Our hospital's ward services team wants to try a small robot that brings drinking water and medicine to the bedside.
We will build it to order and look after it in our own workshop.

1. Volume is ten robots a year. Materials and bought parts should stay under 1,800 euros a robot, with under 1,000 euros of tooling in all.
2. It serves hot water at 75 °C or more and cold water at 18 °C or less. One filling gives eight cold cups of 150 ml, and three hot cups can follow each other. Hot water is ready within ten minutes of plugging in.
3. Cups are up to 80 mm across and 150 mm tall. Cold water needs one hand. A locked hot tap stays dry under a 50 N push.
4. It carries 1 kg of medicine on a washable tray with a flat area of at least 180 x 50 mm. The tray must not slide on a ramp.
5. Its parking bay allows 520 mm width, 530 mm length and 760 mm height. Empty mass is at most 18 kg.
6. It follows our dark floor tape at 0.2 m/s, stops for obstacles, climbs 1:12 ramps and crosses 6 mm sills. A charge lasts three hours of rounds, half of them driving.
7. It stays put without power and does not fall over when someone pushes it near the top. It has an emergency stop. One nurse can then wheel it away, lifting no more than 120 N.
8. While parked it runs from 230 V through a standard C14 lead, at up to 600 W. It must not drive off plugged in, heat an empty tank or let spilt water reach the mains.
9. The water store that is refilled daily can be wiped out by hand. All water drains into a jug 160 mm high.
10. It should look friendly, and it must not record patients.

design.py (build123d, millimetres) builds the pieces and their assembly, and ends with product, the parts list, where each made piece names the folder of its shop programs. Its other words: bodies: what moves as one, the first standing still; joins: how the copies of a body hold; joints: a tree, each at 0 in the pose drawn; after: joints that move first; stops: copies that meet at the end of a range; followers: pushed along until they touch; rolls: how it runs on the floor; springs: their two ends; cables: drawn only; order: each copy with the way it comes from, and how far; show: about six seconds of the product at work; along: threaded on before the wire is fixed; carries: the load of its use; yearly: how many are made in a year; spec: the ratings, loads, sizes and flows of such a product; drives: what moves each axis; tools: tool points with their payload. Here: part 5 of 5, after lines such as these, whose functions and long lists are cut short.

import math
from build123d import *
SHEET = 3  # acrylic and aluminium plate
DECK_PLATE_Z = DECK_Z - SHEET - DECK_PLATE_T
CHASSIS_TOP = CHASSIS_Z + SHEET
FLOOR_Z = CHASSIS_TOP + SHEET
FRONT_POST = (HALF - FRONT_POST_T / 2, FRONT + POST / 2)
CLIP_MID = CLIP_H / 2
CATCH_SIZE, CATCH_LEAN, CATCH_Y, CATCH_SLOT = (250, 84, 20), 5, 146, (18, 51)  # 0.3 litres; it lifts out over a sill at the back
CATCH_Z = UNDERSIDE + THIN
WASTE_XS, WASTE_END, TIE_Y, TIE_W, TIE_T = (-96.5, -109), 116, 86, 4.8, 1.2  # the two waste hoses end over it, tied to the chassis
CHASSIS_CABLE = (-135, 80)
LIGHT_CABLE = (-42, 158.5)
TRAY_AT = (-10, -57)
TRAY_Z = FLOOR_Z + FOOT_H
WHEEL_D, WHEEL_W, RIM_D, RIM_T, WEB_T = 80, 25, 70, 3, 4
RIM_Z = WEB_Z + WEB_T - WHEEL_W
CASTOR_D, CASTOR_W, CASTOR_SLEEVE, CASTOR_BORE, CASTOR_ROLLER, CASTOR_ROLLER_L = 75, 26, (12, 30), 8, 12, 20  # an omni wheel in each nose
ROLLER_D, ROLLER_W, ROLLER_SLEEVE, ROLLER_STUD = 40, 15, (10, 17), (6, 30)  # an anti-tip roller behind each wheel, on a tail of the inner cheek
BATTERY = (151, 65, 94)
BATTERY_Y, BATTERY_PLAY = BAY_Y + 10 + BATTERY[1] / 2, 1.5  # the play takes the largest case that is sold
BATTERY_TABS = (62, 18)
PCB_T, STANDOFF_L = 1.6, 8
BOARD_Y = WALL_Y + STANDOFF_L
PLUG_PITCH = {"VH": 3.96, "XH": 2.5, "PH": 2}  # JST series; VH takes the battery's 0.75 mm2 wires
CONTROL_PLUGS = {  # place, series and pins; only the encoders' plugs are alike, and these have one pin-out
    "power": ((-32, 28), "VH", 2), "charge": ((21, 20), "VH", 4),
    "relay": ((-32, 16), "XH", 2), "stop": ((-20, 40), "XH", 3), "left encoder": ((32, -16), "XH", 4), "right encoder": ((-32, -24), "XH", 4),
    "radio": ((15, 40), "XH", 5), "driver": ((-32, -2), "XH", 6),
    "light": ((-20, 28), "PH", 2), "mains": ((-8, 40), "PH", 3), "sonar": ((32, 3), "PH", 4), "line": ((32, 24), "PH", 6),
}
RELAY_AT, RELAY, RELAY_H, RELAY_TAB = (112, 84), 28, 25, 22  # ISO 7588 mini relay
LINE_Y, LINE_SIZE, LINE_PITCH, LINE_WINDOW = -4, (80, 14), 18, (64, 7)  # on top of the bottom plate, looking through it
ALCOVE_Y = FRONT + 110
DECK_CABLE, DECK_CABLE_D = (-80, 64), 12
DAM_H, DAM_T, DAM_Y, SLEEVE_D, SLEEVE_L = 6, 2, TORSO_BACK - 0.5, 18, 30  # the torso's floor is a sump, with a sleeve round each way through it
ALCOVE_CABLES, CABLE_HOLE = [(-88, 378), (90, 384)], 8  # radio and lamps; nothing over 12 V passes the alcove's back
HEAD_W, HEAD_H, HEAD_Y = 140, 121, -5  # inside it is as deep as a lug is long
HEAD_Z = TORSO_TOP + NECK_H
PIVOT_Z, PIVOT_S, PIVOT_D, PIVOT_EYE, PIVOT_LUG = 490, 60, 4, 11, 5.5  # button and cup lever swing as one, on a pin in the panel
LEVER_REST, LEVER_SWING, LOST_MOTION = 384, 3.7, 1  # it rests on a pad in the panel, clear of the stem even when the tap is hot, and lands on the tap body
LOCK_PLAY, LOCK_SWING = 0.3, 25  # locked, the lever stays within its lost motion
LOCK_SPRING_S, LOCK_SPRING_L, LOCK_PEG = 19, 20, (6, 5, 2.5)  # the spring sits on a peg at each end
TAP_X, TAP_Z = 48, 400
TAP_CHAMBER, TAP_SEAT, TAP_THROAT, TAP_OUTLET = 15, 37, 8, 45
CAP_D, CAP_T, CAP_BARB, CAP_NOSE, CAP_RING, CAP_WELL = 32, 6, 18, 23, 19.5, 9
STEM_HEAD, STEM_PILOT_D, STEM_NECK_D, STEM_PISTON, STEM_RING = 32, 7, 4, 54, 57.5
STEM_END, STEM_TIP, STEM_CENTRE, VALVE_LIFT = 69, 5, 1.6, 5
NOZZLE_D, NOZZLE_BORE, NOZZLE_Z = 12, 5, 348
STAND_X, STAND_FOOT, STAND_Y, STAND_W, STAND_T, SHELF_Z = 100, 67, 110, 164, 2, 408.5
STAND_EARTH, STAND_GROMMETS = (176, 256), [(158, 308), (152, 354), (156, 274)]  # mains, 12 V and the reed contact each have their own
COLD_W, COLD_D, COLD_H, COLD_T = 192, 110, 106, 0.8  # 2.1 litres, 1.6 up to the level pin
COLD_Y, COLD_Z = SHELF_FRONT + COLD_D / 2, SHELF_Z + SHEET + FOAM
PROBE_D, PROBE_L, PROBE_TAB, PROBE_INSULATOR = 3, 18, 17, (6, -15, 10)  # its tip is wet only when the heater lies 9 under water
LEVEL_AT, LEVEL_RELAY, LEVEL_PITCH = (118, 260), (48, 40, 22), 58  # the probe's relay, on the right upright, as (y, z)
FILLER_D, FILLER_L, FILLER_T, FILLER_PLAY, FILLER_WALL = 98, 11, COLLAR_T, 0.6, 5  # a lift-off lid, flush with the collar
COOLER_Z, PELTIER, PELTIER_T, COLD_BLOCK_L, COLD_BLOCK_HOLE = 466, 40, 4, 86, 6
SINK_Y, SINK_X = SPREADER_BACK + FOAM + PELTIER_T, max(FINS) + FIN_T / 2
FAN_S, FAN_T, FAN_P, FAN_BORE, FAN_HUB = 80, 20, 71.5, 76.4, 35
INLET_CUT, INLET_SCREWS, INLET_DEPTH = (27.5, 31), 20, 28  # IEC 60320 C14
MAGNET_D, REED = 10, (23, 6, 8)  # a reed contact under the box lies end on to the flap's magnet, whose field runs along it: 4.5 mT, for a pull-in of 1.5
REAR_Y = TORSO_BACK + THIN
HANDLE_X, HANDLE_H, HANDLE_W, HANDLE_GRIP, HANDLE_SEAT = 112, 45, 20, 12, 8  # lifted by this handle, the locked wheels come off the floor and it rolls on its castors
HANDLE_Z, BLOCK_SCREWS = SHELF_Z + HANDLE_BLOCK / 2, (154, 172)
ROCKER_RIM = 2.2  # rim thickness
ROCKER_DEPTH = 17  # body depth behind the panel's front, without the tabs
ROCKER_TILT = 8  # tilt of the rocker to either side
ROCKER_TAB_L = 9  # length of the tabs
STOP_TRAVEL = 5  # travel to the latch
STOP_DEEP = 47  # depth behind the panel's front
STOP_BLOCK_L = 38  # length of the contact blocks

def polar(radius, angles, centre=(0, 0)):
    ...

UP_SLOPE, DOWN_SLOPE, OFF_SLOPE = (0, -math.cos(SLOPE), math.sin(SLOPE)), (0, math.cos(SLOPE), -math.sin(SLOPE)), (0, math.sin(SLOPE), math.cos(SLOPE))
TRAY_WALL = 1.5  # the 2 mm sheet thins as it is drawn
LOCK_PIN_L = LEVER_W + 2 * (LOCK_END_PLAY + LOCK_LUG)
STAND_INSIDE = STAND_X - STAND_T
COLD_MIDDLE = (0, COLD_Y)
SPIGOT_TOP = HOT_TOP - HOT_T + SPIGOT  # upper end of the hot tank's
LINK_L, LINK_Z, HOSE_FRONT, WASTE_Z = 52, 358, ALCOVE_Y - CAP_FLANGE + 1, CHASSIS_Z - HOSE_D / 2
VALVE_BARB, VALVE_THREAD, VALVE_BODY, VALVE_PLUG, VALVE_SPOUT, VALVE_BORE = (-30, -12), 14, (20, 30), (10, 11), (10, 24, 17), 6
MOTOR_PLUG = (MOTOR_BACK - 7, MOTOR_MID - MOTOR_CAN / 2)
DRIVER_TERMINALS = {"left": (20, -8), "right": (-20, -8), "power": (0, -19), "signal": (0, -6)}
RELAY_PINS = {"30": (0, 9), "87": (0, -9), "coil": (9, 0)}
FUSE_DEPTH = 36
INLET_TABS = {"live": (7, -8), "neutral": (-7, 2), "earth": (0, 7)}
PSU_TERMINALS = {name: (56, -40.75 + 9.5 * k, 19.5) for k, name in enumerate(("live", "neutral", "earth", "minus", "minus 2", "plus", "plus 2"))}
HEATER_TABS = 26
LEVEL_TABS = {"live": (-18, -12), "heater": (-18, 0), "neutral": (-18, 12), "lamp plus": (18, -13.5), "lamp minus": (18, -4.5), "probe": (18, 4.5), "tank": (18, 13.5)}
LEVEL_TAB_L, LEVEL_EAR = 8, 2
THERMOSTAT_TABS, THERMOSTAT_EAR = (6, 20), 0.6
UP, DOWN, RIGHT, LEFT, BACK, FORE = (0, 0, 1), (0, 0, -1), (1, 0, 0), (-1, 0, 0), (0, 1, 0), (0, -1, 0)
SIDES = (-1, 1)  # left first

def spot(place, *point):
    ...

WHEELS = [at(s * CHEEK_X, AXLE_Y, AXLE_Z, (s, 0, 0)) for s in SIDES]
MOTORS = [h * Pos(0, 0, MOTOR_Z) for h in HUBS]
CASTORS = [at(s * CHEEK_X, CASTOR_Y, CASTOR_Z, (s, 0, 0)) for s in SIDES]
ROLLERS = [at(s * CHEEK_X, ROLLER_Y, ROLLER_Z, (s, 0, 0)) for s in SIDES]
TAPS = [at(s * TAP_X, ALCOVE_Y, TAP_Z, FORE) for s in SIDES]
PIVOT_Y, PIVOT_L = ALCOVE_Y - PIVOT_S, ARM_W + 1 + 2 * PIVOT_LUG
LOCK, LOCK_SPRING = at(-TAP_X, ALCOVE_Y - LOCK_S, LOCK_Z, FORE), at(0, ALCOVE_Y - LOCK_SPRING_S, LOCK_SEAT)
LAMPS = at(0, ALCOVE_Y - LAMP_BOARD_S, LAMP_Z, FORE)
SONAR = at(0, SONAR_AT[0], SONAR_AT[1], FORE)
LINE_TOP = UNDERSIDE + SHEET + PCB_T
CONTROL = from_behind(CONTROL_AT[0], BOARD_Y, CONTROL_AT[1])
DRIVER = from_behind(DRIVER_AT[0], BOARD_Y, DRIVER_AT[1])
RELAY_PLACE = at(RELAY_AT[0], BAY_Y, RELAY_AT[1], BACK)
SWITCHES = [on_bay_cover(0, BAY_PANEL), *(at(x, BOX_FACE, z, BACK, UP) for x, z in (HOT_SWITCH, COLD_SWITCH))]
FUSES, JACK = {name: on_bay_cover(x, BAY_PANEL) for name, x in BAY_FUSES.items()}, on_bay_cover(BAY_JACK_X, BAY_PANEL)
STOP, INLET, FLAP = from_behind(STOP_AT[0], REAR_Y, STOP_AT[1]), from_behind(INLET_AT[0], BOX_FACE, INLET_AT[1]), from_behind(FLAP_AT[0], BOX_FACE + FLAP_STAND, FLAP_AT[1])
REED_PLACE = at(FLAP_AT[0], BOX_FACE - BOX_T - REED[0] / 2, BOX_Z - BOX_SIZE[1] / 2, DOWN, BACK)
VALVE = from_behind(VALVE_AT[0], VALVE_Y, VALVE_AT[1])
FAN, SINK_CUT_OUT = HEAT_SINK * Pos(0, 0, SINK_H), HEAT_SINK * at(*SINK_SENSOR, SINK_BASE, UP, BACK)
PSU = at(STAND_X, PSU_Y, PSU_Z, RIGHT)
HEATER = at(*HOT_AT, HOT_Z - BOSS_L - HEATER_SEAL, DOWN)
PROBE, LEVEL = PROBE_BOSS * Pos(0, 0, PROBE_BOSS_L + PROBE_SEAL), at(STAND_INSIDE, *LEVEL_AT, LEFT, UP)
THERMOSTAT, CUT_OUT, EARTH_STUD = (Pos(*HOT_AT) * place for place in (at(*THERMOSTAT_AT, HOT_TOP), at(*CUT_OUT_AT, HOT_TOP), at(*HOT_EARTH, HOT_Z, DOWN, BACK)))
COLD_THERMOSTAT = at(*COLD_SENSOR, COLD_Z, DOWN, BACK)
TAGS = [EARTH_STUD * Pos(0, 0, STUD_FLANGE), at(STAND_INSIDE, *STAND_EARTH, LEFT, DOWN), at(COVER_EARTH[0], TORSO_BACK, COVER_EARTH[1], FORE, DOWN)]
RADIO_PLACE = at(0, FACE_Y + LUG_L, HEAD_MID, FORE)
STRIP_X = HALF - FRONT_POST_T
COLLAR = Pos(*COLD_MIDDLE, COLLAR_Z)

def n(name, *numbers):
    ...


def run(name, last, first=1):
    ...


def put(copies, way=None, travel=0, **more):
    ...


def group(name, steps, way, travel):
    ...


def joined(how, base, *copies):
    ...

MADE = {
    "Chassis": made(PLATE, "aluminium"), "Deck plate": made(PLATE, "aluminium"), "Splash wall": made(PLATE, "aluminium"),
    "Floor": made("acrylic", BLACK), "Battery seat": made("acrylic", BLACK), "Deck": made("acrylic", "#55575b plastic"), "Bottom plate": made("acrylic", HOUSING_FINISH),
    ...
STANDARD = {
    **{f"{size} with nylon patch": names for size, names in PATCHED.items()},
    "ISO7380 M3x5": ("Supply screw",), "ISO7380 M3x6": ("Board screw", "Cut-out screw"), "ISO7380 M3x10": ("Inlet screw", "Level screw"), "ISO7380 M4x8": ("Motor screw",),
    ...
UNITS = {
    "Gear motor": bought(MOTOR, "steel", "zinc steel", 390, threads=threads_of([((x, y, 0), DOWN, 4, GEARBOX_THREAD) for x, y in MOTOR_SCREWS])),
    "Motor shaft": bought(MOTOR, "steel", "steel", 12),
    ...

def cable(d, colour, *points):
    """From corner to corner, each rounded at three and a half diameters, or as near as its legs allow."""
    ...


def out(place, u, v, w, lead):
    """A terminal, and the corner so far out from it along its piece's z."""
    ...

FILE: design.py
def plug(name, lead, pin=None):
    """Down to one pin of a plug on the control board, or to its middle."""
    (u, v), series, pins = CONTROL_PLUGS[name]
    beside = (pin - (pins + 1) / 2) * PLUG_PITCH[series] if pin else 0
    return out(CONTROL, u, v + beside, PCB_T, lead)[::-1]


def driver(name, lead, beside=0):
    return out(DRIVER, DRIVER_TERMINALS[name][0] + beside, DRIVER_TERMINALS[name][1], PCB_T + 10, lead)


def relay(pin, lead):
    return out(RELAY_PLACE, *RELAY_PINS[pin], RELAY_H + 11, lead)


def switch(k, pole, way, lead):
    return out(SWITCHES[k], 10 * way, 5.5 * pole, -ROCKER_DEPTH - ROCKER_TAB_L, -lead)


def motor_plug(k, v, lead):
    return out(MOTORS[k], MOTOR_PLUG[0], v, MOTOR_PLUG[1], -lead)[::-1]


def battery(pole, lead=12):
    x, y, z = BATTERY_TABS[0] + 10, BATTERY_Y + pole * BATTERY_TABS[1], CHASSIS_TOP + BATTERY[2] + 3.5
    return [(x, y, z), (x + lead, y, z)]


def fuse(name, tab, lead=13):
    return out(FUSES[name], 0, 3 * tab, -FUSE_DEPTH, -lead)


def inlet(name, lead):
    return out(INLET, *INLET_TABS[name], -INLET_DEPTH, -lead)


def supply(name, lead=15):
    u, v, w = PSU_TERMINALS[name]
    return [spot(PSU, u + 3.3 + lead, v, w - 0.8), spot(PSU, u + 3.3, v, w - 0.8)]


def earth(k, lead):
    return [spot(TAGS[k], 14, 0, 1.8), spot(TAGS[k], 14 + lead, 0, 1.8)]


def sensor_tab(place, s, lead):
    return out(place, 0, s * THERMOSTAT_TABS[0], THERMOSTAT_TABS[1], lead)


def from_lamps(pin, dx, dz):
    """From the lamp board's plug down behind the panel, and back through the alcove's back."""
    x, z = ALCOVE_CABLES[1][0] + dx, ALCOVE_CABLES[1][1] + dz
    return [*out(LAMPS, 2.5 * (2.5 - pin), 0, 0, -16 - 3 * pin), (x, dz - 14, 436 + 2 * dx), (x, dz - 14, z), (x, 34 + 8 * dx + 2 * dz, z)]


def level(name, lead):
    return out(LEVEL, *LEVEL_TABS[name], LEVEL_RELAY[2] + LEVEL_TAB_L, lead)


def through_upright(k, dy, dz):
    """From the mains box's side to the tanks'."""
    y, z = STAND_GROMMETS[k][0] + dy, STAND_GROMMETS[k][1] + dz
    return [(STAND_X + 11, y, z), (STAND_INSIDE - 11, y, z)]


def over_battery(x, y, name, pin=None):
    """Along the deck plate, so that the battery slides out beneath, and down to a plug."""
    down = plug(name, y - BOARD_Y - PCB_T, pin)
    return [(x, y, CLIPPED_Z), (down[0][0], y, CLIPPED_Z), *down]


def down_the_deck(k):
    """A drip loop, then over the sleeve's rim and down."""
    x, y = polar(2.6, [135 - 90 * k], DECK_CABLE)[0]
    side = -90 + 3.2 * k
    return [(side, 114, 256), (side, 114, 186), (side, 90, 186), (side, 90, 222), (x, y, 222), (x, y, 154.5)]


CLIPPED_Z = DECK_PLATE_Z - CLIP_MID
LIGHT_FEED = [(0.8 - STRIP_X, FRONT_POST[1], 81), (-140, -90, 98), (-105, -45, 116), (LIGHT_CABLE[0], -4, 150), (LIGHT_CABLE[0], 10, LIGHT_CABLE[1]),
              (LIGHT_CABLE[0], 52, LIGHT_CABLE[1]), (-90, 54, LIGHT_CABLE[1])]
LIGHT_LINK = [(0.8 - STRIP_X, FRONT_POST[1], 159), (-150, -88, CLIPPED_Z), (82, -80, CLIPPED_Z), (102, -80, 152), (122, -80, 152), (142, -80, CLIPPED_Z), (STRIP_X - 0.8, FRONT_POST[1], 159)]

# Supply rails
#   Battery, 12 V 9 Ah: 15 A fuse, one pole of the main switch and the 30 A relay to the motor driver, 2 x 1.5 A rated and 2 x 5 A stalled, in 2.5 mm2.
#   Control board, 12 V 0.6 A: from the 15 A fuse through a 3 A fuse and the main switch's other pole, in 0.75 mm2.
#     The charging socket (14.2 V, 1 A) reaches the 3 A fuse through a diode on the board, so that its pin is dead and a reversed charger does nothing.
#   5 V 1 A, from the control board's converter: controller, both encoders, sonar, line sensor and radio, each by its own keyed plug.
#     A cable of several cores is drawn as one, and ends at the middle of its pins
#     One loop runs through the reed contact at the inlet's flap and the charging socket's break contact: either plug opens it, and bars the drive.
#   Relay coil, 12 V 0.14 A: from the control board through the stop button's closed contact. The worm gears hold the wheels without power.
#   Light strips, 12 V 0.24 A: switched on the control board; the right strip hangs on the left one.
#   Mains, 230 V 2.6 A, while parked: fused inlet, and two switches that each break both poles and carry mains only.
#     Hot switch: cut-out, thermostat, level relay and heater. Cold switch: the cooler's supply.
#     The level relay closes only while the probe in the hot tank's top is wet. Its isolated 12 V output lights the heating lamp (10 mA) while it is closed.
#     Earth runs from the inlet to the supply, and to a stud each on stand, cover and hot tank. The supply's minus is earthed too (PELV).
#   Cooler's supply, 12 V 8.5 A: fan (0.2 A); and, through the sink's cut-out and the cold thermostat, Peltier module (4.6 A) and cooling lamp.
# The leads of both covers hang in loops, so that a cover can be laid aside.
CABLES = [
    # base
    cable(3, "red", *battery(1), (86, 104, 136), (86, 116, 84), (66, 122, 60), *fuse("main", 1)[::-1]),
    cable(3, "red", *fuse("main", -1), *switch(0, 1, 0, 23)[::-1]),
    cable(3, "red", *switch(0, 1, 1, 14), (20, 112, 106), (60, 116, 124), (94, 108, 104), (112, 86, 100), *relay("30", 19)[::-1]),
    cable(3, "red", *relay("87", 14), *driver("power", 32, 3)[::-1]),
    cable(3, "black", *battery(-1), (86, 68, 138), *driver("power", 25, -3)[::-1]),
    cable(3, "red", *fuse("main", -1, 10), (20, 122, 62), (-14, 122, 62), *fuse("board", 1, 10)[::-1]),
    cable(2, "red", *fuse("board", -1, 16), (-30, 112, 82), *switch(0, -1, 0, 14)[::-1]),
    cable(2, "red", *switch(0, -1, 1, 12), (-30, 114, 122), (-84, 114, 128), (-104, 84, 146), *plug("power", 26, pin=1)),
    cable(2, "black", *driver("power", 21, -3), *over_battery(125, 69.6, "power", pin=2)),
    cable(2, "red", *fuse("board", -1, 12), (-60, 114, 78), (-92, 110, 96), (-112, 74, 128), *plug("charge", 22, pin=4)),
    cable(3, "grey", *out(JACK, 0, 0, -13, -18), (-96, 128, 72), (-112, 104, 72), (-118, 76, 122), *plug("charge", 26, pin=2)),  # three cores
    cable(3, "grey", *relay("coil", 21), (108, 75, 130), *over_battery(108, 75, "relay")),  # twin
    cable(3, "grey", *driver("signal", 29.5), *over_battery(122, 78.1, "driver")),  # six cores
    cable(3.5, "black", *driver("left", 33), (102, 81.6, CLIPPED_Z), (-98, 81.6, CLIPPED_Z), (-118, 90, 142), *motor_plug(0, -4, 18)),  # twin, 1 mm2
    cable(3.5, "black", *driver("right", 20), (120, 72, 118), *motor_plug(1, -4, 18)),
    cable(3, "grey", *motor_plug(0, 4, 14)[::-1], *plug("left encoder", 30)),  # four cores
    cable(3, "grey", *motor_plug(1, 4, 14)[::-1], (112, 94.5, 138), *over_battery(98, 94.5, "right encoder")),
    cable(3, "grey", *out(SONAR, 0, 6, -9, -24), (-60, 60, 34), (CHASSIS_CABLE[0] + 1.7, CHASSIS_CABLE[1], 34), (CHASSIS_CABLE[0] + 1.7, CHASSIS_CABLE[1], 82), *plug("sonar", 30)),
    cable(3, "black", (-LINE_SIZE[0] / 2, LINE_Y, LINE_TOP), (-60, LINE_Y, LINE_TOP + 3), (-90, 50, 26), (CHASSIS_CABLE[0] - 1.7, CHASSIS_CABLE[1], 28),
          (CHASSIS_CABLE[0] - 1.7, CHASSIS_CABLE[1], 80), (-146, 66, 100), *plug("line", 24)),  # six cores
    *(cable(1.5, colour, *[(x, y, z + s * 0.8) for x, y, z in LIGHT_FEED], *plug("light", 16, pin)) for s, colour, pin in zip(SIDES, ("black", "red"), (1, 2))),
    *(cable(1.5, "white", *[(x, y + s, z) for x, y, z in LIGHT_LINK]) for s in SIDES),
    # signals in the torso
    *(cable(2, "yellow", *out(STOP, 0, s * (STOP_BLOCK_L / 2 - 5), -STOP_DEEP, s * 2 - 18), (-138, 130 + s * 2, 268), (-126, 100 + s * 2, 268), (-114, 100 + s * 2, 340), (-88 + s * 1.6, 112 + s * 2, 340),
            *down_the_deck(k), *plug("stop", 24, pin=2 + s)) for k, s in enumerate(SIDES)),

    cable(3, "grey", *out(RADIO_PLACE, -14, 0, 9.6, 13), (0, HEAD_Y, HEAD_Z + 28), (0, HEAD_Y, 515), (ALCOVE_CABLES[0][0], -12, 470), (ALCOVE_CABLES[0][0], -12, ALCOVE_CABLES[0][1]),
          (ALCOVE_CABLES[0][0], 22, ALCOVE_CABLES[0][1]), (-90, 70, 310), *down_the_deck(2), *plug("radio", 24)),  # four cores
    cable(3, "grey", spot(REED_PLACE, -REED[0] / 2, 0, REED[1] / 2), spot(REED_PLACE, -REED[0] / 2 - 13, 0, REED[1] / 2), *through_upright(2, 0, 0), (40, 166, 276), (-76, 162, 276),
          *down_the_deck(3), *plug("mains", 22)),  # twin
    # mains
    cable(2.5, "brown", *inlet("live", 10), (152, 156, 316), *switch(1, 1, 0, 12)[::-1]),
    cable(2.5, "blue", *inlet("neutral", 9), *switch(1, -1, 0, 10)[::-1]),
    cable(2.5, "brown", *switch(1, 1, 0, 16), *switch(2, 1, 0, 16)[::-1]),
    cable(2.5, "blue", *switch(1, -1, 0, 12), *switch(2, -1, 0, 12)[::-1]),
    cable(2.5, "brown", *switch(2, 1, 1, 20), (134, 148, 378), (134, 150, 306), *supply("live", 10)),
    cable(2.5, "blue", *switch(2, -1, 1, 24), (129, 145, 380), (129, 150, 318), *supply("neutral", 10)),
    cable(2.5, "brown", *switch(1, 1, 1, 22), (156, 146, 376), (155, 156, 304), *through_upright(0, -1.8, -1.2), (72, 156, 320), (66, 152, 386), (5, 150, 386), (5, 98, 386), *sensor_tab(CUT_OUT, 1, 18)[::-1]),
    cable(2.5, "brown", *sensor_tab(CUT_OUT, -1, 18), *sensor_tab(THERMOSTAT, -1, 18)[::-1]),
    cable(2.5, "brown", *sensor_tab(THERMOSTAT, 1, 17), (60, 88, 385), (56, 90, 266), *level("live", 14)[::-1]),
    cable(2.5, "brown", *level("heater", 12), (56, 104, 194), *out(HEATER, 5, 0, HEATER_TABS, 17)[::-1]),
    cable(2.5, "blue", *out(HEATER, -5, 0, HEATER_TABS, 22), (58, 116, 189), *level("neutral", 10)[::-1]),
    cable(2.5, "blue", *level("neutral", 14), (62, 150, 262), (70, 158, 300), *through_upright(0, 1.8, -1.2)[::-1], (146, 161, 306), (144, 152, 378), *switch(1, -1, 1, 18)[::-1]),
    cable(2.5, "green", *inlet("earth", 9), *through_upright(0, 0, 2), (82, 164, 290), (84, 166, 218), *earth(1, 22)[::-1]),
    cable(2.5, "green", *earth(1, 26), (70, 150, 192), (50, 124, 192), (36, 130, 230), (30, 166, 232), (30, 172, 190), *earth(2, 18)[::-1]),
    cable(2.5, "green", *earth(1, 18), (50, 146, 232), *earth(0, 24)[::-1]),
    cable(2.5, "green", *inlet("earth", 13), *supply("earth", 12)),
    # cooler
    cable(1.5, "green", *supply("earth", 7)[::-1], *supply("minus", 7)),
    cable(2, "red", *supply("plus", 11)[::-1], *through_upright(1, -1.5, -1.5), (84, 160, 380), (84, 178, 450), *sensor_tab(SINK_CUT_OUT, 1, 12)[::-1]),
    cable(2, "red", *sensor_tab(SINK_CUT_OUT, -1, 17), (80, 183, 444), (78, 156, 390), (72, 130, 388), *sensor_tab(COLD_THERMOSTAT, -1, 12)[::-1]),
    cable(2, "red", *sensor_tab(COLD_THERMOSTAT, 1, 12), (88, 130, 388), (88, 152, 392), (82, 152, 430), (78, SINK_Y - 2, 450), (PELTIER / 2, SINK_Y - 2, 450)),
    cable(2, "black", *supply("minus", 14)[::-1], *through_upright(1, 1.5, -1.5), (91, 156, 392), (86, 154, 460), (78, SINK_Y - 2, 480), (PELTIER / 2, SINK_Y - 2, 480)),
    cable(1.4, "red", *supply("plus 2", 10)[::-1], *through_upright(1, -1.8, 1.4), (74, 170, 396), (56, 182, 432), (FAN_S / 2, 182, 438)),
    cable(1.4, "black", *supply("minus 2", 12)[::-1], *through_upright(1, 1.8, 1.4), (76, 173, 398), (58, 182, 435), (FAN_S / 2, 182, 441)),
    # lamps and level probe
    cable(1.5, "white", *from_lamps(3, 1, 1), *sensor_tab(COLD_THERMOSTAT, 1, 15)[::-1]),
    cable(1.5, "black", *from_lamps(1, 1, -1), (91, 120, 378), (84, 146, 362), *through_upright(1, 0, 2.4)[::-1], *supply("minus 2", 9)),
    cable(1.5, "red", *from_lamps(4, -1, 1), (72, 56, 334), *level("lamp plus", 14)[::-1]),
    cable(1.5, "black", *from_lamps(2, -1, -1), (76, 56, 328), *level("lamp minus", 9)[::-1]),
    cable(1.5, "yellow", *out(PROBE, 0, 0, PROBE_TAB, 7), (46, 96, 380), (54, 118, 340), *level("probe", 14)[::-1]),
    cable(1.5, "black", *level("tank", 12), (50, 142, 244), *earth(0, 18)[::-1]),
]


def wheel_body(k):
    return [f"{name}-{k}" for name in ("Axle", "Inner spacer", "Hub spacer", "Wheel centre", "Tyre", "Hub screw", "Coupling screw", "Motor shaft")] + n("Bearing inner ring", 2 * k - 1, 2 * k)


def side_steps(k):
    """An inner cheek with its wheel unit and cleats, built on the bench and screwed to the frame; then its castor and its roller."""
    s = SIDES[k - 1]
    outward, inward, each = (s, 0, 0), (-s, 0, 0), lambda name, count: run(name, k * count, (k - 1) * count + 1)
    bearing = lambda j: [f"Bearing outer ring-{j}", f"Bearing inner ring-{j}"]
    return group(f"side {k}", [
        put(f"Inner cheek-{k}"), put(f"Roller stud-{k}", inward, 35), put([f"Cleat-{k}", *each("Pillar", 4)], outward, 20), put([f"Cleat-{k + 2}", f"Castor screw-{k}"], inward, 50),
        put(each("Pillar screw", 4) + each("Cleat screw", 2), inward, 20), put(n("Cleat screw", 2 * k + 3, 2 * k + 4), outward, 20),
        *group(f"hub {k}", [put(f"Bearing housing-{k}"), put(bearing(2 * k), inward, 30), put([f"Bearing spacer-{k}", f"Inner spacer-{k}"], inward, 25), put(bearing(2 * k - 1), inward, 20),
                            put(f"Circlip-{k}", inward, 10), put(f"Axle-{k}", inward, 50)], outward, 40),
        put(each("Motor spacer", 3), inward, 20),
        *group(f"motor {k}", [put([f"Gear motor-{k}", f"Motor shaft-{k}"]), put(f"Motor plate-{k}", outward, 30), put(each("Motor screw", 4), outward, 15)], inward, 40),
        put(each("Flange screw", 3), inward, 45), put(f"Coupling screw-{k}", BACK, 60), put(f"Hub spacer-{k}", outward, 25),
        *group(f"wheel {k}", [put(f"Wheel centre-{k}"), put(f"Tyre-{k}", outward, 40)], outward, 45), put(f"Hub screw-{k}", BACK, 15),
    ], outward, 170) + [put(each("Cheek screw", 4) + [f"Rail screw-{k}"], outward, 20),
                        put([f"Castor wheel-{k}", f"Castor sleeve-{k}"], outward, 45), put(f"Castor washer-{k}", outward, 15), put(f"Castor nut-{k}", outward, 15),
                        put([f"Anti-tip roller-{k}", f"Roller spacer-{k}"], outward, 35), put(f"Roller washer-{k}", outward, 15), put(f"Roller nut-{k}", outward, 15)]


def housing_steps(k):
    outward = (SIDES[k - 1], 0, 0)
    return group(f"housing {k}", [put(f"Housing band-{k}"), put(f"Outer cheek-{k}", outward, 20)], outward, 60) + [
        put(run("Nylon washer", 4 * k + 4, 4 * k + 1), outward, 10), put(run("Housing screw", 4 * k, 4 * k - 3), outward, 20)]


def tap_steps(k):
    return [*group(f"tap {k}", [put(f"Tap body-{k}"),
                                *group(f"stem {k}", [put(f"Tap stem-{k}"), put(f"Tap seal-{k}", FORE, 45), put(f"Stem ring-{k}", FORE, 25)], BACK, 85),
                                put(f"Tap spring-{k}", BACK, 45)], FORE, 120),
            *group(f"cap {k}", [put(f"Tap cap-{k}"), put(f"Cap ring-{k}", FORE, 10)], BACK, 40)]


def lever_steps(k):
    pair = lambda name: n(name, 2 * k - 1, 2 * k)
    return [*group(f"button {k}", [put(f"Button-{k}"), put(pair("Insert"), BACK, 20), put(f"Cup lever-{k}", BACK, 20), put(pair("Lever screw"), BACK, 20)], BACK, 90),
            put(f"Pivot pin-{k}", (-SIDES[k - 1], 0, 0), 26)]


def toward_wall(angle):
    return (-math.sin(math.radians(angle)), 0, -math.cos(math.radians(angle)))


def switch_step(k, way):
    return put([f"Switch housing-{k}", f"Rocker-{k}"], way, 35)


def clips(*numbers):
    """Each is held open, and slid along its hose to the pipe's neck."""
    return [put(f"Hose clamp-{k}", along=HOSE_ENDS[k - 1][0]) for k in numbers]


TORSO_WALLS = ["Bottom wall-1", "Torso wall-1", "Torso wall-2", "Top wall-1", "Torso wall-3", "Torso wall-4"]
HEAD_RIM = ["Chin-1", "Head side-1", "Head top-1", "Head side-2"]
COLD_FOAM = ["Floor foam-1", "Side foam-1", "Side foam-2", "Front foam-1", "Back foam-1", "Lid foam-1"]
HOSE_ENDS = [("Hot hose-1", "Tap cap-1"), ("Link hose-3", "Tap cap-2"), ("Link hose-3", "Spigot-4"), ("Link hose-1", "Dip tube-1"), ("Link hose-2", "Spigot-2"), ("Hot hose-1", "Spigot-3"),
             ("Link hose-1", "Spigot-1"), ("Link hose-2", "Standpipe-1"), ("Overflow hose-1", "Standpipe-2"), ("Drain hose-1", "Drain pipe-1"), ("Drain hose-1", "Cock body-1"),
             ("Sump hose-1", "Sump spigot-1")]
INTO_SLOPE = tuple(-v for v in OFF_SLOPE)

# Liquid thread locker cracks acrylic. Only the screws of the wheel units and the cooler, the castor nuts and the thermostat nuts take it, and it cures before they are shut in.
# All other screws go in dry, and those into the frame's aluminium are locked by their nylon patch. Screws on nylon washers, and the collar's, take 0.25 N m.
# The torso's bolts and the collar's screws are sealed with neutral-cure silicone, and so are the relay's cover and the boots, at their rims and round their leads.
# Both faces of the Peltier module, its block and the four thermostats get heat-sink paste.
# The torso is still empty when its stand is bolted down, and the taps' hoses are clipped before the hot tank goes in.
ORDER = [
    put("Chassis-1"), put("Grommet-1", UP, 20),
    *group("sonar", [put("Sonar bracket-1"), put(["Sonar board-1", "Sonar can-1", "Sonar can-2", "Sonar crystal-1"], FORE, 25), put(run("Sonar screw", 2), FORE, 20)], DOWN, 30),
    put(run("Bracket screw", 2), UP, 20), put(run("Bracket nut", 2), DOWN, 15),
    put(run("Front post", 2) + run("Rear post", 2), UP, 20), put(run("Post screw", 4), DOWN, 20), put("Floor-1", UP, 120),
    *group("electrics", [put("Splash wall-1"), put(run("Standoff", 8) + ["Relay stud-1"], FORE, 15), put("Small grommet-1", BACK, 15), put(["Control board-1", "Motor driver-1", "Motor relay-1"], BACK, 20),
                         put(run("Board screw", 8) + ["Relay nut-1"], BACK, 30)], UP, 120),
    put("Compartment back-1", UP, 120), put(run("Back screw", 4), FORE, 20), put(run("Light strip", 2), UP, 120), put("Battery seat-1", BACK, 90),
    *group("deck", [put("Deck plate-1"), put(run("Clinch nut", 4) + run("Cable clip", 3), DOWN, 10)], UP, 30), put(run("Deck screw", 2), UP, 20), put("Front rail-1", FORE, 20),
    *side_steps(1), *side_steps(2),
    *group("bottom", [put("Bottom plate-1"), put("Line sensor-1", UP, 10)], DOWN, 30), put(run("Nylon washer", 4), DOWN, 10), put(run("Bottom screw", 4), DOWN, 20),
    *housing_steps(1), *housing_steps(2), put("Deck-1", FORE, 320),
    *group("torso", [
        put("Alcove back-1"), *(put(name, toward_wall(60 * k), 30) for k, name in enumerate(TORSO_WALLS)), put(run("Lug", 8), BACK, 45),
        put("Backing ring-1", DOWN, 20), put("Sump dam-1", BACK, 10), put(run("Sump sleeve", 2), UP, 20), put("Sump spigot-1", DOWN, 20),
        *group("head", [put("Face-1"), put(run("Eye ring", 2) + run("Pupil", 2) + ["Mouth-1"], FORE, 10), *(put(name, BACK, 45) for name in HEAD_RIM), put(run("Lug", 12, 9), BACK, 45),
                        put("Neck-1", DOWN, 20)], UP, 30),
        put(n("Neck washer", 1, 2), DOWN, 10), put(run("Neck bolt", 2), DOWN, 50), put(n("Neck washer", 3, 4), UP, 15), put(run("Neck nut", 2), UP, 15),
        *group("head back", [put("Head back-1"), put("Radio-1", FORE, 10)], BACK, 25), put(run("Nylon washer", 16, 13), BACK, 10), put(run("Head screw", 4), BACK, 20),
        *tap_steps(1), *tap_steps(2),
        *group("panel", [put("Panel-1"), put(run("Insert", 8, 5), BACK, 15), put(["Bezel-1", *run("Lamp lens", 2)], FORE, 20), *lever_steps(1), *lever_steps(2),
                         put("Lock catch-1", path=[[0, 0, 12], [0, 45, 0]]), put("Lock pin-1", RIGHT, LOCK_PIN_L + 2), put("Lock spring-1", BACK, 30),
                         put("Lamp board-1", BACK, 70), put(run("Lamp screw", 2), BACK, 20)], FORE, 130),
        put(run("Nylon washer", 20, 17), BACK, 10), put(run("Panel screw", 4), BACK, 20), put(run("Nozzle", 2), DOWN, 55)], UP, 40),
    {"group": "left stand", "steps": [
        put("Valve bracket-1"), put(["Cock body-1", "Cock plug-1"], BACK, 35), put("Cock nut-1", FORE, 35), put("Left upright-1", LEFT, 20),
        put(run("Block nut", 2), DOWN, 10), put(run("Valve screw", 2), LEFT, 20), put(run("Valve nut", 2), RIGHT, 12)]},
    put("@left stand", path=[[0, 0, SLEEVE_L + 3], [0, 200, 0]]),
    {"group": "right stand", "steps": [
        put("Right upright-1"), put(run("Block nut", 4, 3), DOWN, 10), put(run("Stand grommet", 3), LEFT, 15),
        put("Level relay-1", LEFT, 20), put(run("Level screw", 2), LEFT, 35), put(run("Level nut", 2), RIGHT, 12), put("Relay cover-1", LEFT, 20), put("Power supply-1", RIGHT, 30), put(run("Supply screw", 4), LEFT, 15),
        *group("mains box", [put("Mains box-1"), switch_step(2, BACK), switch_step(3, BACK), put("Mains inlet-1", BACK, 45), put(run("Inlet screw", 2), BACK, 20), put(run("Inlet nut", 2), path=[[0, -30, 0], [-70, 0, 0]]),
                             put("Reed contact-1", DOWN, 10), *group("flap", [put("Inlet flap-1"), put("Flap magnet-1", BACK, 10)], BACK, 15),
                             put("Flap washer-1", BACK, 10), put("Flap screw-1", BACK, 15)], RIGHT, 40),
        put(run("Box screw", 4), LEFT, 15), put("Earth screw-1", RIGHT, 15), *(put(name, LEFT, 15) for name in ("Earth tag-2", "Toothed washer-2", "Earth nut-2"))]},
    put("@right stand", path=[[0, 0, DAM_H + 2], [0, 200, 0]]),
    put(run("Torso bolt", 2), path=[[0, 0, 50], [0, 190, 0]]), put(run("Torso bolt", 4, 3), path=[[0, 0, 70], [0, 190, 0]]), put("Link hose-3", BACK, 40), *clips(2),
    *group("cold side", [
        put("Shelf-1"), put(run("Shelf nut", 4), UP, 10), put(run("Hanger", 3), DOWN, 20), put(run("Hanger screw", 6, 4), UP, 20),
        *group("cold tank", [
            put("Cold trough-1"), put(["Spigot-1", "Standpipe-1", "Standpipe-2", "Elbow-1"], DOWN, 110), put("Spigot-4", FORE, 20), put(run("Tank stud", 4) + run("Thermostat stud", 6, 5), DOWN, 20),
            put("Cold wall-1", FORE, 20), put("Level pin-1", UP, 30), put("Cold wall-2", BACK, 20), put(run("Cooler stud", 2), BACK, 20), put("Cold lid-1", UP, 20), put("Lip seal-1", UP, 20),
            put("Cold spreader-1", BACK, 35), put("Cold thermostat-1", DOWN, 20), put(run("Thermostat nut", 6, 5), DOWN, 20), put("Floor foam-1", DOWN, 40), put(run("Tank spacer", 4), DOWN, 25),
            put("Side foam-1", LEFT, 20), put("Side foam-2", RIGHT, 20), put("Front foam-1", FORE, 20), put("Back foam-1", BACK, 30), put("Lid foam-1", UP, 20),
            put("Cold block-1", BACK, 35), put("Peltier module-1", BACK, 20), put("Heat sink-1", BACK, 25), put(run("Cooler washer", 2), BACK, 35), put(run("Cooler nut", 2), BACK, 35),
            put(["Fan frame-1", "Fan rotor-1"], BACK, 20), put(run("Fan screw", 4), BACK, 55), put("Sink cut-out-1", BACK, 30), put(run("Cut-out screw", 2), BACK, 30)], UP, 45),
        put(run("Tank nut", 4), DOWN, 15), put(run("Link hose", 2), DOWN, 30), *clips(7, 8)], BACK, 200),
    put(run("Shelf screw", 4), path=[[0, 0, -150], [0, 190, 0]]), *clips(3), put(["Hot hose-1", "Overflow hose-1", "Sump hose-1"], in_place="threaded"), *clips(1, 9, 12),
    put("Duckbill-1", BACK, 20), put("Hose tie-1", in_place="tied"), put(run("Handle block", 2), BACK, 60), put(run("Block screw", 4), path=[[0, 0, 20], [0, 60, 0]]),
    {"group": "hot tank", "steps": [
        put("Hot shell-1"),
        *group("hot top", [put("Hot top-1"), put(["Dip tube-1", "Spigot-2", "Spigot-3", "Probe boss-1", *run("Thermostat stud", 4)], UP, 90)], UP, 90),
        *group("hot bottom", [put("Hot bottom-1"), put(["Heater boss-1", "Drain pipe-1", "Earth stud-1"], DOWN, 20)], DOWN, 20),
        put("Hot jacket-1", DOWN, 130), put("Hot foam-1", UP, 40), put("Heater seal-1", DOWN, 10), put("Heater-1", DOWN, 110), put("Heater boot-1", DOWN, 20),
        put(["Thermostat-1", "Cut-out-1"], UP, 20), put(run("Thermostat nut", 4), UP, 20), put(run("Thermostat boot", 2), UP, 25),
        put("Probe seal-1", UP, 10), put(["Probe gland-1", "Probe insulator-1", "Level probe-1"], UP, 30),
        *(put(name, DOWN, 20) for name in ("Earth tag-1", "Toothed washer-1", "Earth nut-1"))]},
    put("@hot tank", path=[[0, 0, LINK_Z - SPIGOT_TOP - 3], [0, 190, 0]]),
    put(run("Hanger screw", 2), path=[[0, 0, -15], [0, 100, 0]]), put("Hanger screw-3", path=[[0, 0, -158], [0, 200, 0]]),
    *clips(4, 5, 6), put("Drain hose-1", in_place="threaded"), *clips(10, 11),
    {"group": "collar", "steps": [put("Filler collar-1"), put("Collar gasket-1", DOWN, 25)]},
    put("@collar", path=[[0, 0, 20], [0, 60, 0]]), put(run("Collar screw", 4), UP, 20),
    *group("filler", [put("Filler cap-1"), put(["Filler ring-1", "Air filter-1"], DOWN, 20)], UP, 15),
    *group("rear cover", [
        put("Rear cover-1"), put(["Stop body-1", "Stop head-1"], BACK, 25), put("Stop nut-1", FORE, 20), put("Stop contacts-1", FORE, 20),
        put("Earth screw-2", BACK, 20), *(put(name, FORE, 15) for name in ("Earth tag-3", "Toothed washer-3", "Earth nut-3"))], BACK, 60),
    put(run("Cover screw", 8), BACK, 20), put("Handle-1", BACK, 20), put(run("Handle screw", 2), BACK, 60), put("Battery-1", BACK, 160), put("Battery strap-1", in_place="tied"),
    *group("bay cover", [put("Bay cover-1"), switch_step(1, OFF_SLOPE), put(["Fuse holder-1", "Board fuse holder-1", "Charging socket-1"], OFF_SLOPE, 45),
                         put(["Fuse nut-1", "Board fuse nut-1", "Socket nut-1"], INTO_SLOPE, 40)], BACK, 120),
    put(run("Bay screw", 4), OFF_SLOPE, 20),
    {"group": "catch tray", "steps": [put("Catch tray-1"), put(run("Tray foot", 8, 5), DOWN, 10)]}, put("@catch tray", path=[[0, 0, CATCH_SLOT[0] - CATCH_Z + 1], [0, 100, 0]]),
    *group("tray", [put("Tray-1"), put(run("Tray foot", 4), DOWN, 10)], FORE, 120),
]

JOINS = [
    # solvent cement on acrylic, contact glue on foam and tyres, epoxy on bezel, lenses, pins and magnet, thermal epoxy on the spreader;
    # floor, seat, deck, backing ring, strips, modules, clips and feet are held by adhesive tape
    *joined("glue", "Chassis-1", "Floor-1", "Battery seat-1"), *joined("glue", "Deck plate-1", "Deck-1"), *joined("glue", "Floor-1", *run("Light strip", 2)),
    *joined("glue", "Deck plate-1", *run("Cable clip", 3)), *joined("glue", "Tray-1", *run("Tray foot", 4)), *joined("glue", "Catch tray-1", *run("Tray foot", 8, 5)),
    ["Line sensor-1", "Bottom plate-1", "glue"], ["Radio-1", "Head back-1", "glue"], ["Reed contact-1", "Mains box-1", "glue"], ["Flap magnet-1", "Inlet flap-1", "glue"],
    ["Backing ring-1", "Top wall-1", "glue"], ["Relay cover-1", "Level relay-1", "glue"],
    *([f"Outer cheek-{k}", f"Housing band-{k}", "glue"] for k in (1, 2)), *([f"Tyre-{k}", f"Wheel centre-{k}", "glue"] for k in (1, 2)),
    *([a, b, "glue"] for a, b in zip(TORSO_WALLS, TORSO_WALLS[1:] + TORSO_WALLS[:1])), *joined("glue", "Alcove back-1", *TORSO_WALLS),
    *([f"Lug-{k + 1}", f"Torso wall-{k // 2 + 1}", "glue"] for k in range(8)), *joined("glue", "Bottom wall-1", "Sump dam-1", "Sump spigot-1", *run("Sump sleeve", 2)),
    *joined("glue", "Face-1", *HEAD_RIM, *run("Lug", 12, 9), *run("Eye ring", 2), *run("Pupil", 2), "Mouth-1"),
    ["Neck-1", "Chin-1", "glue"], *joined("glue", "Panel-1", "Bezel-1", *run("Lamp lens", 2), *run("Pivot pin", 2), "Lock pin-1"),
    *joined("glue", "Cold trough-1", *COLD_FOAM[:3]), ["Front foam-1", "Cold wall-1", "glue"], *joined("glue", "Cold spreader-1", "Cold wall-2", "Back foam-1"), ["Lid foam-1", "Cold lid-1", "glue"],
    ["Hot jacket-1", "Hot shell-1", "glue"], ["Hot foam-1", "Hot top-1", "glue"],
    # TIG welds, and capacitor-discharge studs
    *joined("weld", "Cold trough-1", "Cold wall-1", "Cold wall-2", "Cold lid-1", "Spigot-1", "Standpipe-1", "Standpipe-2", "Elbow-1", *run("Tank stud", 4), *run("Thermostat stud", 6, 5)),
    *joined("weld", "Cold lid-1", "Cold wall-1", "Cold wall-2"), *joined("weld", "Cold wall-2", *run("Cooler stud", 2)),
    ["Level pin-1", "Cold wall-1", "weld"], ["Spigot-4", "Elbow-1", "weld"],
    *joined("weld", "Hot top-1", "Hot shell-1", "Dip tube-1", "Spigot-2", "Spigot-3", "Probe boss-1", *run("Thermostat stud", 4)),
    *joined("weld", "Hot bottom-1", "Hot shell-1", "Heater boss-1", "Drain pipe-1", "Earth stud-1"),
    # pressed, snapped and clipped; clinch nuts, standoffs and studs are knurled or undercut, and drawn plain
    *joined("press", "Deck plate-1", *run("Clinch nut", 4)), *joined("press", "Shelf-1", *run("Shelf nut", 4)), *joined("press", "Splash wall-1", *run("Standoff", 8), "Relay stud-1"),
    *joined("press", "Left upright-1", *run("Block nut", 2)), *joined("press", "Right upright-1", *run("Block nut", 4, 3)), *([f"Roller stud-{k}", f"Inner cheek-{k}", "press"] for k in (1, 2)),
    *joined("press", "Panel-1", *run("Insert", 8, 5)), *([f"Insert-{k}", f"Button-{(k + 1) // 2}", "press"] for k in range(1, 5)),  # knurled, and melted in
    *([f"Bearing outer ring-{k}", f"Bearing housing-{(k + 1) // 2}", "press"] for k in range(1, 5)), *([f"Bearing inner ring-{k}", f"Axle-{(k + 1) // 2}", "press"] for k in range(1, 5)),
    *([f"Circlip-{k}", f"Bearing housing-{k}", "snap"] for k in (1, 2)),
    ["Switch housing-1", "Bay cover-1", "snap"], *joined("snap", "Mains box-1", "Switch housing-2", "Switch housing-3"),
    ["Battery strap-1", "Battery-1", "tie"],  # round battery and chassis, closed by its hooks and loops
    *joined("tie", "Hose tie-1", "Overflow hose-1", "Sump hose-1"), *joined("rests", "Bay cover-1", *run("Tray foot", 8, 5)),
    *([f"Hose clamp-{k + 1}", hose_copy, "clamp"] for k, (hose_copy, _) in enumerate(HOSE_ENDS)), *([hose_copy, pipe_copy, "press"] for hose_copy, pipe_copy in HOSE_ENDS),  # stretched over a bead
    ["Duckbill-1", "Overflow hose-1", "press"], ["Air filter-1", "Filler cap-1", "press"],
    ["Heater boot-1", "Heater-1", "press"], ["Thermostat boot-1", "Thermostat-1", "press"], ["Thermostat boot-2", "Cut-out-1", "press"],
]

TAP_NAMES, VALVE_NAMES, SWITCH_NAMES = ("hot button", "cold button"), ("hot valve", "cold valve"), ("main switch", "hot switch", "cold switch")
WHEEL_NAMES, CASTOR_NAMES, ROLLER_NAMES = ("left wheel", "right wheel"), ("left castor", "right castor"), ("left roller", "right roller")
COLD_WATER = [*COLD_MIDDLE, COLD_Z + COLD_H / 2]
UNLOCKED = {"hot lock": LOCK_SWING}


def joint(name, kind, place, axis, **more):
    return {"name": name, "type": kind, "on": "frame", "moves": name, "at": list(place), "axis": list(axis), **more}


product = {
    "name": "Water-serving ward robot",
    "yearly": 10,
    "pieces": {**{name: {"folder": name.lower().replace(" ", "_"), **entry} for name, entry in MADE.items()},
               **{name: {"bought": size} for size, names in STANDARD.items() for name in names}, **UNITS},
    "bodies": {"frame": ["Chassis-1"], **{name: wheel_body(k) for k, name in enumerate(WHEEL_NAMES, 1)}, **{name: [f"Castor wheel-{k}"] for k, name in enumerate(CASTOR_NAMES, 1)},
               **{name: [f"Anti-tip roller-{k}"] for k, name in enumerate(ROLLER_NAMES, 1)},
               **{name: [f"Button-{k}", f"Cup lever-{k}", *n("Insert", 2 * k - 1, 2 * k), *n("Lever screw", 2 * k - 1, 2 * k)] for k, name in enumerate(TAP_NAMES, 1)},
               **{name: [f"{part}-{k}" for part in ("Tap stem", "Tap seal", "Stem ring")] for k, name in enumerate(VALVE_NAMES, 1)},
               **{name: [f"Rocker-{k}"] for k, name in enumerate(SWITCH_NAMES, 1)}, "tray": ["Tray-1", *run("Tray foot", 4)], "stop button": ["Stop head-1"], "fan": ["Fan rotor-1"],
               "filler cap": ["Filler cap-1", "Filler ring-1", "Air filter-1"], "drain cock": ["Cock plug-1"], "inlet flap": ["Inlet flap-1", "Flap magnet-1"],
               "hot lock": ["Lock catch-1"]},
    "joins": JOINS,
    "joints": [
        *(joint(name, "hinge", spot(place, 0, 0, RIM_Z + WHEEL_W / 2), RIGHT) for name, place in zip(WHEEL_NAMES, WHEELS)),
        *(joint(name, "hinge", spot(place, 0, 0, CASTOR_SLEEVE[1] / 2), RIGHT) for name, place in zip(CASTOR_NAMES, CASTORS)),
        *(joint(name, "hinge", spot(place, 0, 0, ROLLER_SLEEVE[1] / 2), RIGHT) for name, place in zip(ROLLER_NAMES, ROLLERS)),
        joint("hot lock", "hinge", spot(LOCK, 0, 0, 0), LEFT, range=[0, LOCK_SWING]),
        *(joint(name, "hinge", (s * TAP_X, PIVOT_Y, PIVOT_Z), RIGHT, range=[0, LEVER_SWING], holds_by="hand", **lock) for name, s, lock in zip(TAP_NAMES, SIDES, ({"after": UNLOCKED}, {}))),
        *(joint(name, "slide", spot(tap, 0, 0, STEM_RING), BACK, range=[0, VALVE_LIFT]) for name, tap in zip(VALVE_NAMES, TAPS)),
        *(joint(name, "hinge", spot(place, 0, 0, ROCKER_RIM / 2), RIGHT, range=[0, 2 * ROCKER_TILT], holds_by=[f"Switch housing-{k}", f"Rocker-{k}"])
          for k, (name, place) in enumerate(zip(SWITCH_NAMES, SWITCHES), 1)),
        joint("tray", "slide", (*TRAY_AT, FLOOR_Z), FORE, range=[0, 120], loose=True),  # lifted a little, and taken out forward
        joint("filler cap", "slide", spot(COLLAR, 0, 0, 0), UP, range=[0, FILLER_L + 4], loose=True),
        joint("drain cock", "hinge", spot(VALVE, 0, 0, VALVE_PLUG[1]), UP, range=[0, 90], holds_by=["Cock body-1", "Cock plug-1"]),
        joint("inlet flap", "hinge", spot(FLAP, 0, 0, SHEET / 2), BACK, slack=True),
        joint("stop button", "slide", spot(STOP, 0, 0, 20), FORE, range=[0, STOP_TRAVEL], holds_by=["Stop body-1", "Stop head-1"]),  # a twist frees it
        joint("fan", "hinge", spot(FAN, 0, 0, FAN_T / 2), BACK),
    ],
    "stops": [stop for k, (name, valve) in enumerate(zip(TAP_NAMES, VALVE_NAMES), 1) for stop in (
        {"joint": name, "at": 0, "between": [f"Cup lever-{k}", "Panel-1"]}, {"joint": name, "at": LEVER_SWING, "between": [f"Cup lever-{k}", f"Tap body-{k}"]},
        {"joint": valve, "at": 0, "between": [f"Tap seal-{k}", f"Tap body-{k}"]})] + [
        {"joint": "hot lock", "at": end, "between": ["Lock catch-1", "Panel-1"]} for end in (0, LOCK_SWING)],
    "followers": [{"joint": name, "between": [f"Tap stem-{k}", f"Button-{k}"], "toward": -1} for k, name in enumerate(VALVE_NAMES, 1)],
    "springs": [{"copy": f"Tap spring-{k}", "from": ["frame", list(spot(tap, 0, 0, CAP_WELL))], "to": [name, list(spot(tap, 0, 0, STEM_HEAD))]}
                for k, (name, tap) in enumerate(zip(VALVE_NAMES, TAPS), 1)] + [
        {"copy": "Lock spring-1", "from": ["frame", list(spot(LOCK_SPRING, 0, 0, LOCK_SPRING_L))], "to": ["hot lock", list(spot(LOCK_SPRING, 0, 0, 0))]}],
    "rolls": {"along": list(FORE), "wheels": [*([name, f"Tyre-{k}"] for k, name in enumerate(WHEEL_NAMES, 1)), *([name, f"Castor wheel-{k}"] for k, name in enumerate(CASTOR_NAMES, 1))]},
    "drives": [{"joint": name, "by": [f"Gear motor-{k}", f"Motor shaft-{k}"], "rated": 1, "peak": 2, "speed": 360, "brake": True}  # the worm locks
               for k, name in enumerate(WHEEL_NAMES, 1)],
    "tools": [{"on": "Tray-1", "at": [*TRAY_AT, TRAY_Z + TRAY_WALL], "payload_kg": 1}],
    "carries": [{"on": ["Tray-1"], "newtons": 10}, {"on": ["Cold trough-1"], "newtons": 20}, {"on": ["Hot bottom-1"], "newtons": 7}],
    "cables": CABLES,
    "order": ORDER,
    "show": [{"move": {"roll": 400}, "seconds": 2}, {"light": True, "move": UNLOCKED, "seconds": 0.3},
             {"move": {"hot button": LEVER_SWING}, "seconds": 0.6}, {"move": {"hot button": 0}, "seconds": 0.4}, {"move": {"hot lock": 0}, "seconds": 0.2},
             {"move": {"cold button": LEVER_SWING}, "seconds": 0.6}, {"move": {"cold button": 0}, "seconds": 0.4},
             {"move": {"tray": 70}, "seconds": 0.8}, {"move": {"tray": 0}, "seconds": 0.6}, {"move": {"roll": 0}, "seconds": 2}],
    "spec": {"size": [468, 480, 688], "grams": 14000,
             "volts": 230, "watts": 600, "run_hours": 3, "hot": {"Heater-1": 95},
             "loads": [{"on": "Handle-1", "newtons": 190, "way": list(UP),  # the filled robot's weight; wheeling it takes half
                        "at": [0, REAR_Y + HANDLE_H - HANDLE_GRIP / 2, HANDLE_Z - HANDLE_W / 2]}],
             "work": [{"drive": name, "by": "finger", "out": valve, "travel": 4.5, "newtons": 1} for name, valve in zip(TAP_NAMES, VALVE_NAMES)],
             "flows": [*({"of": "water", "bar": 0.02, "in": COLD_WATER, "out": [s * TAP_X, ALCOVE_Y - TAP_OUTLET, NOZZLE_Z + 4], "open": {**lock, name: LEVER_SWING}, "shut": {name: 0}, "bore": 4}
                         for name, s, lock in zip(TAP_NAMES, SIDES, (UNLOCKED, {}))),
                       {"of": "water", "bar": 0.03, "in": COLD_WATER, "out": list(spot(VALVE, 0, 2 - VALVE_SPOUT[2], VALVE_SPOUT[1])), "open": {"drain cock": 90}, "shut": {"drain cock": 0}, "bore": 4},
                       {"of": "water", "bar": 0.02, "in": COLD_WATER, "out": [WASTE_XS[1], WASTE_END - 4, WASTE_Z], "bore": 5}]},  # the overflow, into the catch tray
}
